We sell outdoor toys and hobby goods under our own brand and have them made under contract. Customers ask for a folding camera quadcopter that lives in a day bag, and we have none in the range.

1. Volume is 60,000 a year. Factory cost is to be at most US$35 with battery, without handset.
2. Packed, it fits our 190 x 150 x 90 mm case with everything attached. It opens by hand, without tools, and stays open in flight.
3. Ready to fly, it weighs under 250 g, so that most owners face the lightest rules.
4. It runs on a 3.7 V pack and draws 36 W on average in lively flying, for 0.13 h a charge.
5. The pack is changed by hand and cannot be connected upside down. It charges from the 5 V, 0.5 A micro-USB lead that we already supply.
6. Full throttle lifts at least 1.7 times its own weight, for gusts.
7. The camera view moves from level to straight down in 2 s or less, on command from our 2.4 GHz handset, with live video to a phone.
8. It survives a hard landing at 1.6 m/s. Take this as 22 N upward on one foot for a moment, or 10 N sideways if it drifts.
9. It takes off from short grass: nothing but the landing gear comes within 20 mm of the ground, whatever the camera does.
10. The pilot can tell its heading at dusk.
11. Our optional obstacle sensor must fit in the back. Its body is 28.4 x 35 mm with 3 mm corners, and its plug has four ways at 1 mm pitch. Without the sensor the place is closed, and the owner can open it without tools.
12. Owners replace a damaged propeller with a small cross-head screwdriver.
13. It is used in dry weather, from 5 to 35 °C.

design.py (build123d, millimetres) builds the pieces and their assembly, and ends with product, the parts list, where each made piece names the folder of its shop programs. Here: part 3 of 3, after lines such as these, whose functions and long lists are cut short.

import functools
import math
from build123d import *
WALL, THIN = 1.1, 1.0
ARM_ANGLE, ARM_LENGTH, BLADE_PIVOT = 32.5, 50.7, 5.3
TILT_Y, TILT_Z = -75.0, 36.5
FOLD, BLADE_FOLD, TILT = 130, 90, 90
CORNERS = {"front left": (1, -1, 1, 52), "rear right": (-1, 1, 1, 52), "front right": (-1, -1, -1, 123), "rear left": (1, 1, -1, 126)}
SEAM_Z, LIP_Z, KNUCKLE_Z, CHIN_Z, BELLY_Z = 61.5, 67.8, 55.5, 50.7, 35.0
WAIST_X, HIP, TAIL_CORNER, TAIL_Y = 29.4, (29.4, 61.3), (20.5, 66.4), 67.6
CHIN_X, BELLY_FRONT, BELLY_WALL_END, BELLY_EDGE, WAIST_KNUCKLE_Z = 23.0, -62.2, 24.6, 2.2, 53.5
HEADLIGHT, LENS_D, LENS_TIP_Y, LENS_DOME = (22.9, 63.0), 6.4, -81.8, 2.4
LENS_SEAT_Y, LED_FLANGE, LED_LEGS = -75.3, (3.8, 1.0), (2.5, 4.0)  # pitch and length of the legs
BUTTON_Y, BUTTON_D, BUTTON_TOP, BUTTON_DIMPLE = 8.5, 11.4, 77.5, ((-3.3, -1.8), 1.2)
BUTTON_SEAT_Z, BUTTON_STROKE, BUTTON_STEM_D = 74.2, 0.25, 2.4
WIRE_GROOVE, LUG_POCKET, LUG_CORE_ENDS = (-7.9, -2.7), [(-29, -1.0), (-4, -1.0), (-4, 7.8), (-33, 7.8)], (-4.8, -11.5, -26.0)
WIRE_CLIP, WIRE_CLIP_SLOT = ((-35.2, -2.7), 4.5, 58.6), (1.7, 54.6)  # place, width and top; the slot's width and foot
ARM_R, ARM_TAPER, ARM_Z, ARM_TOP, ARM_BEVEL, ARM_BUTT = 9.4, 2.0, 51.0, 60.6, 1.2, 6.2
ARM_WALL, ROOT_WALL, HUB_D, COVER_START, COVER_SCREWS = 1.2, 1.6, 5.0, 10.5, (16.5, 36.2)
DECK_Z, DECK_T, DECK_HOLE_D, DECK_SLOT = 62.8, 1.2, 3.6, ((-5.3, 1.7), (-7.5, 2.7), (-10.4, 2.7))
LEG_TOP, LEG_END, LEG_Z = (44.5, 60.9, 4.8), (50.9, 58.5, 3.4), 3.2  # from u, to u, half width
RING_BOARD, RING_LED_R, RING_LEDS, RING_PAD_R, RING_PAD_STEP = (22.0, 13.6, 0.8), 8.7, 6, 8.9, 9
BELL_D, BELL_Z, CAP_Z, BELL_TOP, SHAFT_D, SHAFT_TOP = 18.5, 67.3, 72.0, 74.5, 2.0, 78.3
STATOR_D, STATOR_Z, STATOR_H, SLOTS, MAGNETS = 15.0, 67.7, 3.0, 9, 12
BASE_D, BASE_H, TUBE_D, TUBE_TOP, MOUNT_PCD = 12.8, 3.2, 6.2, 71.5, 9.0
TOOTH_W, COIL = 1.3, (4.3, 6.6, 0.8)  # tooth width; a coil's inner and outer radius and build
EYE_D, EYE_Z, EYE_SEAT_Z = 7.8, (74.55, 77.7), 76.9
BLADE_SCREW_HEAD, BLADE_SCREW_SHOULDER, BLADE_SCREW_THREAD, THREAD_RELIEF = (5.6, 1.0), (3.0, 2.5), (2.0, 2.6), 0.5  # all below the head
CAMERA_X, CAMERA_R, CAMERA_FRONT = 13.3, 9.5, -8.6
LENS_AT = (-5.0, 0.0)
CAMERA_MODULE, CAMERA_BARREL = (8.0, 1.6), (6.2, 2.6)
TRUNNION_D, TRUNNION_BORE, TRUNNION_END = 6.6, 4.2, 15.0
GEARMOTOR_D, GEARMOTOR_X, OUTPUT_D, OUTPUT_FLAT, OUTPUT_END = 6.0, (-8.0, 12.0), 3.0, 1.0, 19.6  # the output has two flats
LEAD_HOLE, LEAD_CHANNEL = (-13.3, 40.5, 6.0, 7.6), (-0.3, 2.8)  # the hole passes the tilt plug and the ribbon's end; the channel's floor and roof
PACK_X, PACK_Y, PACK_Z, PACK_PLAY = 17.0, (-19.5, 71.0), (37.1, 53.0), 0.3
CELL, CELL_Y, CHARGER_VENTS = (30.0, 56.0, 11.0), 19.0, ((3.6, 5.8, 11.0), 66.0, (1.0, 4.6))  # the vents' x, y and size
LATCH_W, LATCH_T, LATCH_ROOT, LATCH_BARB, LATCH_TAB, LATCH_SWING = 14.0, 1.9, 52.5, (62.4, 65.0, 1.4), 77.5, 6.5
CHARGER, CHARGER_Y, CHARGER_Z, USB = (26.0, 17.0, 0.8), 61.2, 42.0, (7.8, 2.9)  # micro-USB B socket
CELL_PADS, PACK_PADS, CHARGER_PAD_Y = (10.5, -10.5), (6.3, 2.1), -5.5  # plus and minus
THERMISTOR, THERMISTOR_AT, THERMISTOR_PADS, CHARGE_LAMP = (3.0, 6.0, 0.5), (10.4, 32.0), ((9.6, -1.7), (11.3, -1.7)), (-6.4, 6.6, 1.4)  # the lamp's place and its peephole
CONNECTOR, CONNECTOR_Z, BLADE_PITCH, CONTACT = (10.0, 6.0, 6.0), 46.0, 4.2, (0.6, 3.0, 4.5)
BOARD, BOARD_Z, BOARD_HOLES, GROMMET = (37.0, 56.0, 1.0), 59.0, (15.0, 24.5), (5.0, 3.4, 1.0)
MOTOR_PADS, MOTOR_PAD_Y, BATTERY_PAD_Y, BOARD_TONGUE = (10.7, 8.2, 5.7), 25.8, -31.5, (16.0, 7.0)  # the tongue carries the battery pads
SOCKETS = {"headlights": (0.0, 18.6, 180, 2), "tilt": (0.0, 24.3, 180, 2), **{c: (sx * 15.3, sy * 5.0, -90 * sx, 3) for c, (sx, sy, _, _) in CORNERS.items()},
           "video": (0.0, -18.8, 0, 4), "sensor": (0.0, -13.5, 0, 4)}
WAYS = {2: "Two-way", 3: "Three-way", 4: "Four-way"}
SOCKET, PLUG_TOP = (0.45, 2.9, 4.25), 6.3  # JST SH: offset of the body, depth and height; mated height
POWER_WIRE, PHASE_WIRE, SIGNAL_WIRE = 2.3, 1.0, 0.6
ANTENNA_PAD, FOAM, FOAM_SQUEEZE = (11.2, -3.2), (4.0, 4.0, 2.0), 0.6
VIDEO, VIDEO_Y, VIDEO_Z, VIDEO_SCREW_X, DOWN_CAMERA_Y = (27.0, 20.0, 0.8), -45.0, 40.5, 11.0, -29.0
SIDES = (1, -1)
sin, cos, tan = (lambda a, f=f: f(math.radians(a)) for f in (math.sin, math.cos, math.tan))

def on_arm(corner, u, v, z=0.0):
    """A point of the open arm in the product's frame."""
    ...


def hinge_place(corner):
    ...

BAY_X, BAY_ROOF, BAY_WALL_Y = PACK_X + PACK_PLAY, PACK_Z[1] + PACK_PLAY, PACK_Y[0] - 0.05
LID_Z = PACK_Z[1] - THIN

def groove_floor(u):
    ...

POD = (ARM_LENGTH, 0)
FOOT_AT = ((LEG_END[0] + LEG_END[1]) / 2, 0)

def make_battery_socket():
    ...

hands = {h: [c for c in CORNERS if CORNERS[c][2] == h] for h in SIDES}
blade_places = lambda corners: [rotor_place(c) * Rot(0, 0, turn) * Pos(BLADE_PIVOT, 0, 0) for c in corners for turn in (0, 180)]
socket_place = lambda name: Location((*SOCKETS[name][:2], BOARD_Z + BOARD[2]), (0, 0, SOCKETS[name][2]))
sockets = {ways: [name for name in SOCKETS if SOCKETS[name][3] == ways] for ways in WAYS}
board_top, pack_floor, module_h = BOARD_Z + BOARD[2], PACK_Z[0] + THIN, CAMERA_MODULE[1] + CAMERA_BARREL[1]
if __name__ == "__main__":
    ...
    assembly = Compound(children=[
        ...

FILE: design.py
        Pos(0, PACK_Y[0], CONNECTOR_Z) * make_battery_socket(),  # Battery socket-1
    ])

    order = list(CORNERS)
    copy = lambda piece, c: f"{piece}-{order.index(c) + 1}"
    handed = lambda piece, c: f"{piece} {'A' if CORNERS[c][2] > 0 else 'B'}-{hands[CORNERS[c][2]].index(c) + 1}"
    pair = lambda piece, c: [f"{piece}-{2 * order.index(c) + k}" for k in (1, 2)]
    blades = lambda c: [f"Blade {'A' if CORNERS[c][2] > 0 else 'B'}-{2 * hands[CORNERS[c][2]].index(c) + k}" for k in (1, 2)]
    copies = lambda piece, count: [f"{piece}-{k + 1}" for k in range(count)]
    outward = lambda c: list(Vector(on_arm(c, 1, 0)) - Vector(on_arm(c, 0, 0)))
    motor_fixed = lambda c: [copy("Motor base", c), copy("Motor stator", c), copy("Motor windings", c), *pair("Motor bearing", c)]
    motor_turning = lambda c: [copy("Motor bell", c), copy("Motor magnets", c)]
    made = lambda name, material, finish, **more: {name: {"folder": name.lower().replace(" ", "_"), "material": material, "finish": finish, **more}}
    tapped = lambda x, y, z0, z1: {"male": False, "d": 2, "pitch": 0.4, "from": [x, y, z0], "to": [x, y, z1]}
    GREY, DARK = "#77787b plastic", "#1a1a1c plastic"
    MOTOR = "brushless outrunner motor 1503 4200KV 3.7 V 5 A"
    GEARMOTOR = "DC gear motor 6 mm 700:1 3 V 0.25 W, with a slip clutch of 20 mN m"
    POWER_SWITCH = "tactile switch PTS810 4.2 x 3.2, 4 N"
    connectors = [(f"{WAYS[ways]} socket-{k}", f"{WAYS[ways]} plug-{k}" if name != "sensor" else None) for ways in WAYS for k, name in enumerate(sockets[ways], 1)]
    UP, DOWN, AHEAD, ASTERN = [0, 0, 1], [0, 0, -1], [0, -1, 0], [0, 1, 0]

    def lead(d, finish, *stops):
        return {"d": d, "finish": finish, "through": [[body, list(at), list(way)] for body, at, way in stops]}

    def into(end, d, heading):
        """Level along the heading, then down onto a pad or into a plug."""
        bend = 3.5 * d
        return [("frame", Vector(end) + Vector(0, 0, bend) - Vector(heading).normalized() * bend, heading), ("frame", end, DOWN)]

    def pin_of(name, k):
        return (socket_place(name) * Pos(k - (SOCKETS[name][3] - 1) / 2, SOCKET[0], PLUG_TOP)).position

    def through_arm(c, d, start, k, lane):
        """Down from the pod, in a slack S between the cover's screws, round the far side of the hub, flat in the groove under the rim, through the clip and up into the body.
        Folding winds 8 mm of each wire onto the hub and straightens the S; in the arm they lie three high, the phases beside the light leads."""
        arm, (u, v, z), bend, (near, far) = f"{c} arm", start, 3.4 * d, COVER_SCREWS
        level, layer, low = ARM_Z + THIN + 0.7 + 1.05 * k, 0.45 if d < PHASE_WIRE else -0.35, groove_floor(-ARM_R) + d / 2 + 0.1
        (clip_u, clip_v), clip_z = WIRE_CLIP[0], WIRE_CLIP_SLOT[1] + 1.0 + 1.05 * k
        stop = lambda body, at, way: (body, on_arm(c, *at), Vector(on_arm(c, *way)) - Vector(on_arm(c, 0, 0)))
        back = (-1, 0, 0)
        return [stop(arm, start, DOWN), stop(arm, (u, v, level + bend), DOWN), stop(arm, (u - 0.7 * bend, v + 0.7 * bend, level), (-1, 1, 0)), stop(arm, (far - 2, 5.6 + layer, level), back),
                stop(arm, (26 + layer, 0, level + 2.6), (0.15, -1, 0)), stop(arm, (near + 1, -6.3 + layer, level), back), stop(arm, (COVER_START - 1, -6 + layer, level), back),
                stop("frame", (-1, lane, low), back), stop("frame", (-ARM_R - 3, lane, low), back), stop("frame", (-20, lane, low + 2.4), (-1, 0.1, 0.6)),
                stop("frame", (clip_u + 3, clip_v + layer, clip_z), back), stop("frame", (clip_u - 1, clip_v + layer, clip_z), back),
                stop("frame", (clip_u - 11, 2 + 2 * layer, BOARD_Z + 2 + k), (-1, 0.7, 0.7))]

    def from_camera(start, x, z):
        """Out through the hollow trunnion, back along the open channel and through the window into the belly."""
        return [start, ("camera", (1 - TRUNNION_END, TILT_Y - 0.6, TILT_Z + z - 1), [-1, 0, 0]), ("frame", (x - 1.6, TILT_Y + 2.5, TILT_Z + z - 0.6), [0, 1, 0.1]),
                ("frame", (x, BELLY_FRONT - 3, TILT_Z + z), ASTERN), ("frame", (x, BELLY_FRONT + 2, TILT_Z + z), ASTERN)]

    def over_board(x, z):
        return [("frame", (x, -BOARD[1] / 2 - 2, z), ASTERN), ("frame", (x, BUTTON_Y + 1, z), ASTERN)]

    # Rails. VBAT: one lithium cell behind its protection switch (30 A at least), 3.7 V, 8 A in hover, 21 A at full throttle and 27 A for a moment,
    #   through 18 AWG silicone leads in the pack, the blade connector and a slack loop of the same leads, to the main switch on the main board.
    # VSW: VBAT behind that switch. It feeds four speed controllers (a processor and three half bridges each, 5 A), each through three 26 AWG wires, soldered, to its motor.
    # VAUX: VSW behind a 1.1 A resettable fuse, 0.8 A. It feeds the four ring boards (supply, data, ground; 94 mA each at white), the two headlights (10 mA each), the tilt bridge (two wires to the gearmotor,
    #   80 mA, pulsed to 3 V), the video module (supply, two data wires, ground, 0.3 A; it supplies both cameras through their ribbons) and the socket under the hatch.
    # 3V0: a regulator behind a 0.5 A fuse and a small switch of its own, 0.1 A, for the flight processor, inertial sensor, barometer and radio.
    # VBUS: 5 V, 0.5 A from the pack's micro-USB socket, for its charger, which reads the thermistor on the cell through two wires.
    # No brakes or encoders: the tilt is timed from its end stops, where its clutch slips. The handset's stop key stops the drives in firmware; a long press on the power button
    #   opens both switches, which takes the cell off all of them.
    RED, BLACK, WHITE, YELLOW, RIBBON = "red rubber", "black rubber", "white rubber", "yellow rubber", "#c8862a plastic"
    cables = []
    for c, (sx, sy, hand, _) in CORNERS.items():
        for k, colour in enumerate((RED, BLACK, WHITE)):
            start, end = (ARM_LENGTH - COIL[1] + 0.65, 1.1 * (k - 1), STATOR_Z - 1.6), (sx * MOTOR_PADS[2 - k], sy * MOTOR_PAD_Y, board_top)
            cables.append(lead(PHASE_WIRE, colour, *through_arm(c, PHASE_WIRE, start, k, WIRE_GROOVE[0] + 0.7 + 1.02 * k), *into(end, 1.2 * PHASE_WIRE, [-sx, -0.9 * sy, 0])))
        for k, (colour, hole) in enumerate(((RED, -0.5), (YELLOW, 1.5), (BLACK, 0.5))):
            start = (ARM_LENGTH - RING_PAD_R * cos(hole * RING_PAD_STEP), -hand * RING_PAD_R * sin(hole * RING_PAD_STEP), DECK_Z)
            cables.append(lead(SIGNAL_WIRE, colour, *through_arm(c, SIGNAL_WIRE, start, k, WIRE_GROOVE[1] - 0.4 - 0.62 * k),
                               ("frame", (sx * (SOCKETS["rear left"][0] + 0.7 * k + 0.3), sy * BOARD_HOLES[1], board_top + 7.5), [0, -sy, 0.2]), *into(pin_of(c, k), SIGNAL_WIRE + 0.1 * k, [0, -sy, 0])))

    for k, (pole, colour) in enumerate(zip(SIDES, (RED, BLACK))):
        x, pad_y, pad_z, over_cell = pole * BLADE_PITCH / 2, CHARGER_Y + CHARGER_PAD_Y, CHARGER_Z + CHARGER[2], LID_Z - 1.5
        loop, sensor_x, sensor_y = 3.2 * POWER_WIRE, THERMISTOR_PADS[1 - k][0], CHARGER_Y + THERMISTOR_PADS[1 - k][1]
        cables += [
            lead(POWER_WIRE, colour, ("frame", (x, BAY_WALL_Y - CONNECTOR[1], CONNECTOR_Z), AHEAD), ("frame", (x, BATTERY_PAD_Y - loop, CONNECTOR_Z), AHEAD), ("frame", (x, BATTERY_PAD_Y - 2 * loop, CONNECTOR_Z + loop), UP),
                 ("frame", (x, BATTERY_PAD_Y - 2 * loop, board_top), UP), ("frame", (x, BATTERY_PAD_Y - loop, board_top + loop), ASTERN), ("frame", (x, BATTERY_PAD_Y, board_top), DOWN)),
            lead(0.4, colour, ("battery", (THERMISTOR_AT[0] + 0.6 * pole, THERMISTOR_AT[1] + THERMISTOR[1] / 2, pack_floor + CELL[2] + 0.3), ASTERN),
                 ("battery", (sensor_x, sensor_y - 4, pack_floor + CELL[2] + 0.3), ASTERN), ("battery", (sensor_x, sensor_y, pad_z + 2.5), DOWN), ("battery", (sensor_x, sensor_y, pad_z), DOWN)),
            lead(POWER_WIRE, colour, ("battery", (1.5 * x, PACK_Y[0] + CONNECTOR[1], CONNECTOR_Z + 2.0), [0, 1, 0.9]), ("battery", (1.5 * x, CELL_Y - CELL[1] / 2 + 2, over_cell), ASTERN),
                 ("battery", (PACK_PADS[k], pad_y - 10.2, over_cell), ASTERN), ("battery", (PACK_PADS[k], pad_y, pad_z), [0, 0.3, -1])),
            lead(POWER_WIRE, colour, ("battery", (CELL_PADS[k], CELL_Y + CELL[1] / 2, pad_z + 5.0), [0, 1, 0.2]), ("battery", (CELL_PADS[k], pad_y, pad_z), [0, 0.3, -1])),
            lead(SIGNAL_WIRE, colour, *from_camera(("camera", (GEARMOTOR_X[0], TILT_Y, TILT_Z + 1.2 * pole), [-1, 0, 0]), LEAD_HOLE[0] - 1.5, 1.3 + 0.35 * pole),
                 ("frame", (-13 + 0.4 * pole, VIDEO_Y - 8, 52), [0.2, 0.6, 1]), *over_board(-10.2 + 0.4 * pole, 69.5), *into(pin_of("tilt", k), SIGNAL_WIRE + 0.2, [0.6, 1, 0])),
        ]
        for s in SIDES:
            z = HEADLIGHT[1] + pole * LED_LEGS[0] / 2
            cables.append(lead(SIGNAL_WIRE, colour, ("frame", (s * HEADLIGHT[0], LENS_SEAT_Y + LED_FLANGE[1] + LED_LEGS[1], z), ASTERN), ("frame", (s * 15, BELLY_FRONT, z), [-s, 1, 0.1]),
                               *over_board(s * 3.8, 68.3 + 0.35 * pole), *into(pin_of("headlights", k), SIGNAL_WIRE, [-0.8 * s, 1, 0])))
    for k, colour in enumerate((RED, YELLOW, WHITE, BLACK)):
        start = Vector(5 + k, VIDEO_Y + 7, VIDEO_Z + VIDEO[2])
        cables.append(lead(SIGNAL_WIRE, colour, ("frame", start, UP), ("frame", (k + 4.5, VIDEO_Y + 7.5, board_top + 3), UP), *into(pin_of("video", k), 2 * SIGNAL_WIRE, [-0.4, 1, 0])))
    ribbon_z = VIDEO_Z + VIDEO[2] + 0.8
    cables += [
        lead(0.4, RIBBON, *from_camera(("camera", (LENS_AT[0] - CAMERA_MODULE[0] / 2, TILT_Y - 3.8, TILT_Z), [-1, 0.6, 0]), LEAD_HOLE[0] - 2.2, 1.3),
             ("frame", (-12.5, VIDEO_Y - 11, ribbon_z), [0.6, 0.6, 0.3]), ("frame", (-3.5, VIDEO_Y - 8, ribbon_z), [1, 0, 0])),
        lead(0.4, RIBBON, ("frame", (0, DOWN_CAMERA_Y - 1, BELLY_Z + WALL + module_h), UP), ("frame", (0, DOWN_CAMERA_Y - 2.7, ribbon_z), AHEAD), ("frame", (0, VIDEO_Y + 9.3, ribbon_z), AHEAD)),
        lead(0.8, BLACK, *(("frame", (ANTENNA_PAD[0], ANTENNA_PAD[1] + y, board_top + z), way) for y, z, way in ((0, 0, UP), (0, 6, UP), (4, 10, ASTERN), (23, 10, ASTERN)))),
    ]

    def put(names, way=None, travel=25, **more):
        return {"put": names if isinstance(names, list) else [names], **({"from": list(way), "travel": travel} if way else {}), **more}

    def arm_steps(c):
        return [{"group": f"{c} arm", "steps": [
                    put(handed("Arm", c)), put(copy("Ring board", c), UP), put(copy("Light ring", c), UP), put([*motor_fixed(c), *motor_turning(c)], UP), put(pair("Motor screw", c), DOWN),
                    put(copy("Leg", c), DOWN), put([*pair("Cover screw", c), copy("Lug screw", c)], DOWN), put(copy("Foot", c), DOWN), put(copy("Hinge washer", c), UP)]},
                {"group": f"{c} limb", "steps": [put(handed("Clevis", c)), put(copy("Detent", c), outward(c), 40), put(f"@{c} arm", outward(c), 30), put(copy("Hinge pin", c), UP)]},
                put(f"@{c} limb", UP, 90), put(copy("Clevis screw", c), UP, 40)]

    pack = ["Battery tray-1", "Battery lid-1", "Cell-1", "Cell thermistor-1", "Charger board-1", "Battery socket-1"]
    spin = lambda turns: {f"{c} rotor": 360 * turns for c in CORNERS}
    across_arm = {f"{c} rotor": (CORNERS[c][2] * (CORNERS[c][3] - hinge_place(c).orientation.Z) + 90) % 360 for c in CORNERS}
    blades_folded = {f"{c} blade fold {k}": way * BLADE_FOLD for c in CORNERS for k, way in enumerate(SIDES, 1)}

    product = {
        "name": "Folding brushless camera quadcopter",
        "yearly": 60000,
        "pieces": {
            **{k: v for name in ("Upper shell", "Lower shell", "Hatch", "Power button", "Clevis A", "Clevis B", "Arm A", "Arm B", "Leg", "Camera bracket", "Cheek cap left", "Cheek cap right", "Battery tray", "Battery lid")
               for k, v in made(name, "ABS", GREY).items()},
            **made("Battery bay", "ABS", DARK), **made("Camera front", "ABS", DARK), **made("Camera back", "ABS", DARK),
            **made("Camera bezel", "ABS", "chrome"), **made("Camera window", "PC", "clear"),
            **made("Headlight lens", "PC", "clear"), **made("Light ring", "PC", "clear"),
            **made("Blade A", "PP-GF30", "#8e8f92 plastic"), **made("Blade B", "PP-GF30", "#8e8f92 plastic"),
            **made("Detent", "acetal (POM)", GREY, flexible=True), **made("Foot", "TPE", "#6a6b6e rubber"), **made("Foam pad", "foam", "black foam"),
            **made("Hinge pin", "cold-heading steel C10C", "blackened steel"),
            **made("Blade screw", "cold-heading steel C10C", "chrome", threads=[{"male": True, "d": 2, "pitch": 0.4, "from": [0, 0, 0], "to": [0, 0, -BLADE_SCREW_THREAD[1]]}]),
            **made("Main board", "FR4", "green"), **made("Charger board", "FR4", "green"), **made("Ring board", "FR4", "white"),
            "Motor base": {"bought": MOTOR, "material": "aluminium 6061-T6", "finish": "aluminium", "grams": 0.6, "threads": [tapped(p.position.X, p.position.Y, DECK_Z, DECK_Z + BASE_H) for p in PolarLocations(MOUNT_PCD / 2, 4, 45).locations]},
            "Motor stator": {"bought": MOTOR, "material": "electrical steel M270-35A", "finish": "steel", "grams": 1.7},
            "Motor windings": {"bought": MOTOR, "material": "copper", "finish": "copper", "grams": 1.3},
            "Motor bearing": {"bought": MOTOR, "material": "bearing steel 100Cr6", "finish": "steel", "grams": 0.2},
            "Motor bell": {"bought": MOTOR, "material": "aluminium 6061-T6", "finish": "chrome", "grams": 2.4, "threads": [tapped(s * BLADE_PIVOT, 0, BELL_TOP - THREAD_RELIEF, CAP_Z) for s in SIDES]},
            "Motor magnets": {"bought": MOTOR, "material": "neodymium", "finish": "steel", "grams": 1.1},
            "Tilt gearmotor": {"bought": GEARMOTOR, "finish": "steel", "grams": 1.3},
            "Tilt output": {"bought": GEARMOTOR, "finish": "black plastic", "grams": 0.05},
            "Camera module": {"bought": "CMOS camera module 8 x 8 with lens and ribbon, 2.8 V 0.1 W", "finish": "black plastic", "grams": 0.4},
            "Video module": {"bought": "Wi-Fi video transmitter module for two cameras, 3.7 V 1 W, printed antenna", "finish": "#1d4f9c plastic", "grams": 2.0},
            "Cell": {"bought": "lithium polymer pouch cell 113056 3.7 V 1700 mAh 25C", "finish": "aluminium", "grams": 33},
            "Battery plug": {"bought": "two-blade battery plug 4.2 mm pitch 25 A", "finish": "black plastic", "grams": 0.6},
            "Battery socket": {"bought": "two-blade battery socket 4.2 mm pitch 25 A", "finish": "black plastic", "grams": 0.6},
            "Barometer": {"bought": "barometric pressure sensor BMP280, 3 V 1 mA", "finish": "steel", "grams": 0.01},
            "Power switch": {"bought": POWER_SWITCH, "finish": "steel", "grams": 0.05},
            "Switch plunger": {"bought": POWER_SWITCH, "finish": "black plastic", "grams": 0.01},
            **{f"{name} socket": {"bought": f"JST SH socket BM0{ways}B-SRSS-TB 1 A", "finish": "#e8e2d0 plastic", "grams": 0.02 * (ways + 1)} for ways, name in WAYS.items()},
            **{f"{name} plug": {"bought": f"JST SH plug SHR-0{ways}V-S 1 A", "finish": "white plastic", "grams": 0.01 * (ways + 1)} for ways, name in WAYS.items()},
            "Cell thermistor": {"bought": "film NTC thermistor 10k B3435 with leads", "finish": "#c8862a plastic", "grams": 0.03},
            "Grommet": {"bought": "silicone damping grommet M2 for 1 mm boards", "material": "silicone", "finish": "red rubber", "grams": 0.05},
            "Grommet eyelet": {"bought": "brass eyelet 2.4 x 3 with flange 4.6", "material": "brass", "finish": "brass", "grams": 0.08},
            "Headlight LED": {"bought": "LED 3"},
            "Hinge washer": {"bought": "three-wave spring washer 12 x 9 x 0.15, free height 0.87, 40 N/mm", "material": "spring steel", "finish": "steel", "grams": 0.06},
            "Motor screw": {"bought": "ISO7045 M2x4"},
            "Shell screw": {"bought": "TAPPING 1.7x8"}, "Board screw": {"bought": "TAPPING 1.7x7"}, "Video screw": {"bought": "TAPPING 1.4x4"},
            **{f"{name} screw": {"bought": "TAPPING 1.7x5"} for name in ("Clevis", "Cover", "Bracket", "Bay")},
            **{f"{name} screw": {"bought": "TAPPING 1.4x5"} for name in ("Lug", "Cap", "Camera")},
        },
        "bodies": {
            "frame": ["Lower shell-1"],
            **{f"{c} arm": [handed("Arm", c), *(copy(p, c) for p in ("Leg", "Foot", "Lug screw", "Ring board", "Light ring", "Hinge washer")), *motor_fixed(c), *pair("Cover screw", c), *pair("Motor screw", c)] for c in CORNERS},
            **{f"{c} bell": [*motor_turning(c), *pair("Blade screw", c)] for c in CORNERS},
            **{f"{c} blade {k + 1}": [blades(c)[k]] for c in CORNERS for k in (0, 1)},
            "camera": ["Camera front-1", "Camera back-1", *copies("Camera screw", 3), "Camera window-1", "Camera bezel-1", "Camera module-1", "Tilt gearmotor-1"],
            "button": ["Power button-1", "Foam pad-2", "Foam pad-3", "Switch plunger-1"],
            "battery": pack,
        },
        "joins": [
            *([copy(a, c), b, how] for c in CORNERS for a, b, how in (("Detent", handed("Clevis", c), "press"), ("Hinge pin", handed("Clevis", c), "press"),
                                                                 ("Light ring", handed("Arm", c), "glue"), ("Foot", copy("Leg", c), "snap"))),
            *([f"Headlight lens-{k}", other, "glue"] for k in (1, 2) for other in ("Lower shell-1", f"Headlight LED-{k}")),
            ["Hatch-1", "Upper shell-1", "snap"], ["Camera module-2", "Lower shell-1", "glue"], ["Battery plug-1", "Battery bay-1", "glue"],
            *([socket, "Main board-1", "solder"] for socket, _ in connectors),
            *([plug, socket, "press"] for socket, plug in connectors if plug),  # held by their friction lock, and unplugged by hand
            *([screw, copy("Motor bell", c), "glue"] for c in CORNERS for screw in pair("Blade screw", c)),  # the screws come with a dry locking patch, as does the new one packed with each spare blade
            *([screw, copy("Motor base", c), "glue"] for c in CORNERS for screw in pair("Motor screw", c)),  # the screws come with a dry locking patch that is safe on plastics; no liquid thread locker, which cracks the ABS deck
            ["Power switch-1", "Main board-1", "solder"], ["Barometer-1", "Main board-1", "solder"],
            ["Foam pad-1", "Upper shell-1", "glue"],  # its adhesive face is on the post; the dry face lies on the barometer, which breathes through the open cells
            *([f"Foam pad-{k}", "Power button-1", "glue"] for k in (2, 3)),
            *([part, "Camera front-1", "glue"] for part in ("Camera window-1", "Camera module-1", "Tilt gearmotor-1")),
            ["Camera bezel-1", "Camera front-1", "glue"],  # acrylic transfer tape on its plated back
            ["Battery lid-1", "Battery tray-1", "weld"], ["Cell-1", "Battery tray-1", "glue"], ["Cell thermistor-1", "Cell-1", "glue"], ["Charger board-1", "Battery tray-1", "glue"],
        ],
        "joints": [
            *({"name": f"{c} fold", "type": "hinge", "on": "frame", "moves": f"{c} arm", "at": on_arm(c, 0, 0, ARM_Z), "axis": [0, 0, CORNERS[c][2]], "range": [0, FOLD],
               "holds_by": [copy("Detent", c), handed("Arm", c)], "after": {**across_arm, **blades_folded}} for c in CORNERS),
            *({"name": f"{c} rotor", "type": "hinge", "on": f"{c} arm", "moves": f"{c} bell", "at": on_arm(c, *POD, BELL_Z), "axis": [0, 0, -CORNERS[c][2]]} for c in CORNERS),
            # a blade swings freely until it meets its twin, and the spin holds it out with 14 N or more; the range is that of stowing
            *({"name": f"{c} blade fold {k + 1}", "type": "hinge", "on": f"{c} bell", "moves": f"{c} blade {k + 1}", "at": list((place * Pos(0, 0, EYE_Z[0] + 1)).position), "axis": [0, 0, -CORNERS[c][2]],
               "range": [-BLADE_FOLD, BLADE_FOLD], "holds_by": "load"}
              for c in CORNERS for k, place in enumerate(blade_places([c]))),
            {"name": "camera tilt", "type": "hinge", "on": "frame", "moves": "camera", "at": [0, TILT_Y, TILT_Z], "axis": [1, 0, 0], "range": [0, TILT]},
            {"name": "power", "type": "slide", "on": "frame", "moves": "button", "at": [0, BUTTON_Y, BUTTON_TOP], "axis": DOWN, "range": [0, BUTTON_STROKE], "holds_by": ["Switch plunger-1", "Power switch-1"]},
            {"name": "battery", "type": "slide", "on": "frame", "moves": "battery", "at": [0, TAIL_Y, CONNECTOR_Z], "axis": ASTERN, "range": [0, 90], "comes_out": True, "after": {"latch": LATCH_SWING}},
        ],
        "limbs": [{"name": "latch", "of": "Battery lid-1", "box": [[-LATCH_W / 2 - 0.3, LATCH_ROOT + 0.5, LID_Z - 1.0], [LATCH_W / 2 + 0.3, LATCH_TAB + 1, PACK_Z[1] + 2]], "at": [0, LATCH_ROOT + 0.5, LID_Z + THIN / 2], "axis": [-1, 0, 0], "range": [0, LATCH_SWING]}],
        "stops": [
            *({"joint": f"{c} fold", "at": at, "between": [handed("Arm", c), handed("Clevis", c)]} for c in CORNERS for at in (0, FOLD)),
            {"joint": "power", "at": BUTTON_STROKE, "between": ["Switch plunger-1", "Power switch-1"]},
            *({"joint": "camera tilt", "at": at, "between": ["Camera back-1", "Camera bracket-1"]} for at in (0, TILT)),
            {"joint": "battery", "at": 0, "between": ["Battery socket-1", "Battery plug-1"]},
        ],
        "bends": [[copy("Detent", c), handed("Arm", c)] for c in CORNERS],
        # 2.27 mN m per ampere: 3 A for good, 5 A at the peak; 15,500 rpm unloaded. A rotor lifts 54 g at 5,700 rpm with 5.7 mN m, and 100 g at 8,000.
        "drives": [*({"joint": f"{c} rotor", "by": [copy("Motor stator", c), copy("Motor bell", c)], "rated": 0.0068, "peak": 0.0113, "speed": 93000} for c in CORNERS),
                   {"joint": "camera tilt", "by": ["Tilt output-1", "Tilt gearmotor-1"], "rated": 0.01, "peak": 0.02, "speed": 60}],
        "tools": [{"on": "Camera front-1", "at": [LENS_AT[0], TILT_Y + CAMERA_FRONT, TILT_Z], "payload_kg": 0}],
        "balances": True,  # it flies
        "cables": cables,
        "order": [
            put("Lower shell-1"),
            put(copies("Headlight lens", 2), AHEAD), put(copies("Headlight LED", 2), ASTERN, 8),
            put("Camera module-2", UP, 40), put("Video module-1", UP, 40), put(copies("Video screw", 2), UP, 40),
            put("Camera bracket-1", AHEAD, 40), put(copies("Bracket screw", 2), AHEAD, 40),
            {"group": "camera", "steps": [put("Camera front-1"), put("Camera window-1", AHEAD), put("Camera bezel-1", AHEAD), put("Camera module-1", ASTERN), put(["Tilt gearmotor-1", "Tilt output-1"], ASTERN),
                                          put("Camera back-1", ASTERN), put(copies("Camera screw", 3), ASTERN)]},
            put("@camera", AHEAD, 40), put(["Cheek cap left-1", "Cheek cap right-1"], AHEAD), put(copies("Cap screw", 2), AHEAD),
            {"group": "bay", "steps": [put("Battery bay-1"), put("Battery plug-1", DOWN)]},
            put("@bay", UP, 40), put(copies("Bay screw", 4), UP, 40),
            *(step for c in CORNERS for step in arm_steps(c)),
            {"group": "board", "steps": [put("Main board-1"), put(["Power switch-1", "Switch plunger-1"], UP), put([socket for socket, _ in connectors], UP),
                                         put("Barometer-1", UP), put(copies("Grommet", 4), UP), put(copies("Grommet eyelet", 4), UP)]},
            put("@board", UP), put(copies("Board screw", 4), UP), put([plug for _, plug in connectors if plug], UP),
            {"group": "button", "steps": [put("Power button-1"), put(["Foam pad-2", "Foam pad-3"], UP)]},
            {"group": "top", "steps": [put("Upper shell-1"), put("@button", DOWN, 30), put("Foam pad-1", DOWN), put("Hatch-1", UP)]},
            put("@top", UP, 40), put(copies("Shell screw", 4), DOWN, 30),
            put([b for c in CORNERS for b in blades(c)], UP), put(copies("Blade screw", 8), UP),
            {"group": "pack", "steps": [put("Battery tray-1"), put("Charger board-1", turn={"at": [0, CHARGER_Y + CHARGER[1] / 2, CHARGER_Z], "axis": [-1, 0, 0], "angle": 8}, path=[[0, -1.5, 0], [0, 0, 20]]),
                                        put("Cell-1", UP), put("Cell thermistor-1", UP), put("Battery socket-1", UP), put("Battery lid-1", UP)]},
            put("@pack", ASTERN, 100),
        ],
        "show": [
            {"move": {"power": BUTTON_STROKE}, "seconds": 0.2}, {"light": True, "move": {"power": 0}, "seconds": 0.3},
            {"move": {**spin(4), "camera tilt": TILT}, "seconds": 1.6, "steady": True}, {"move": {**spin(8), "camera tilt": 0}, "seconds": 1.6, "steady": True},
            {"move": {name: 360 * 8 + angle for name, angle in across_arm.items()}, "seconds": 0.5}, {"move": blades_folded, "seconds": 0.6}, {"move": {f"{c} fold": FOLD for c in CORNERS}, "seconds": 1.4},
        ],
        # A hard landing, at 1.6 m/s, puts 22 N on each foot for a moment (14 N at 1 m/s), and 10 N sideways if it drifts; given as steady loads on one leg
        "spec": {"grams": 215, "volts": 3.7, "watts": 36, "run_hours": 0.13,
                 "loads": [{"on": "Leg-1", "newtons": newtons, "way": way, "at": on_arm(order[0], *FOOT_AT, LEG_Z)} for newtons, way in ((22, UP), (10, [sin(ARM_ANGLE), cos(ARM_ANGLE), 0]))]},
    }
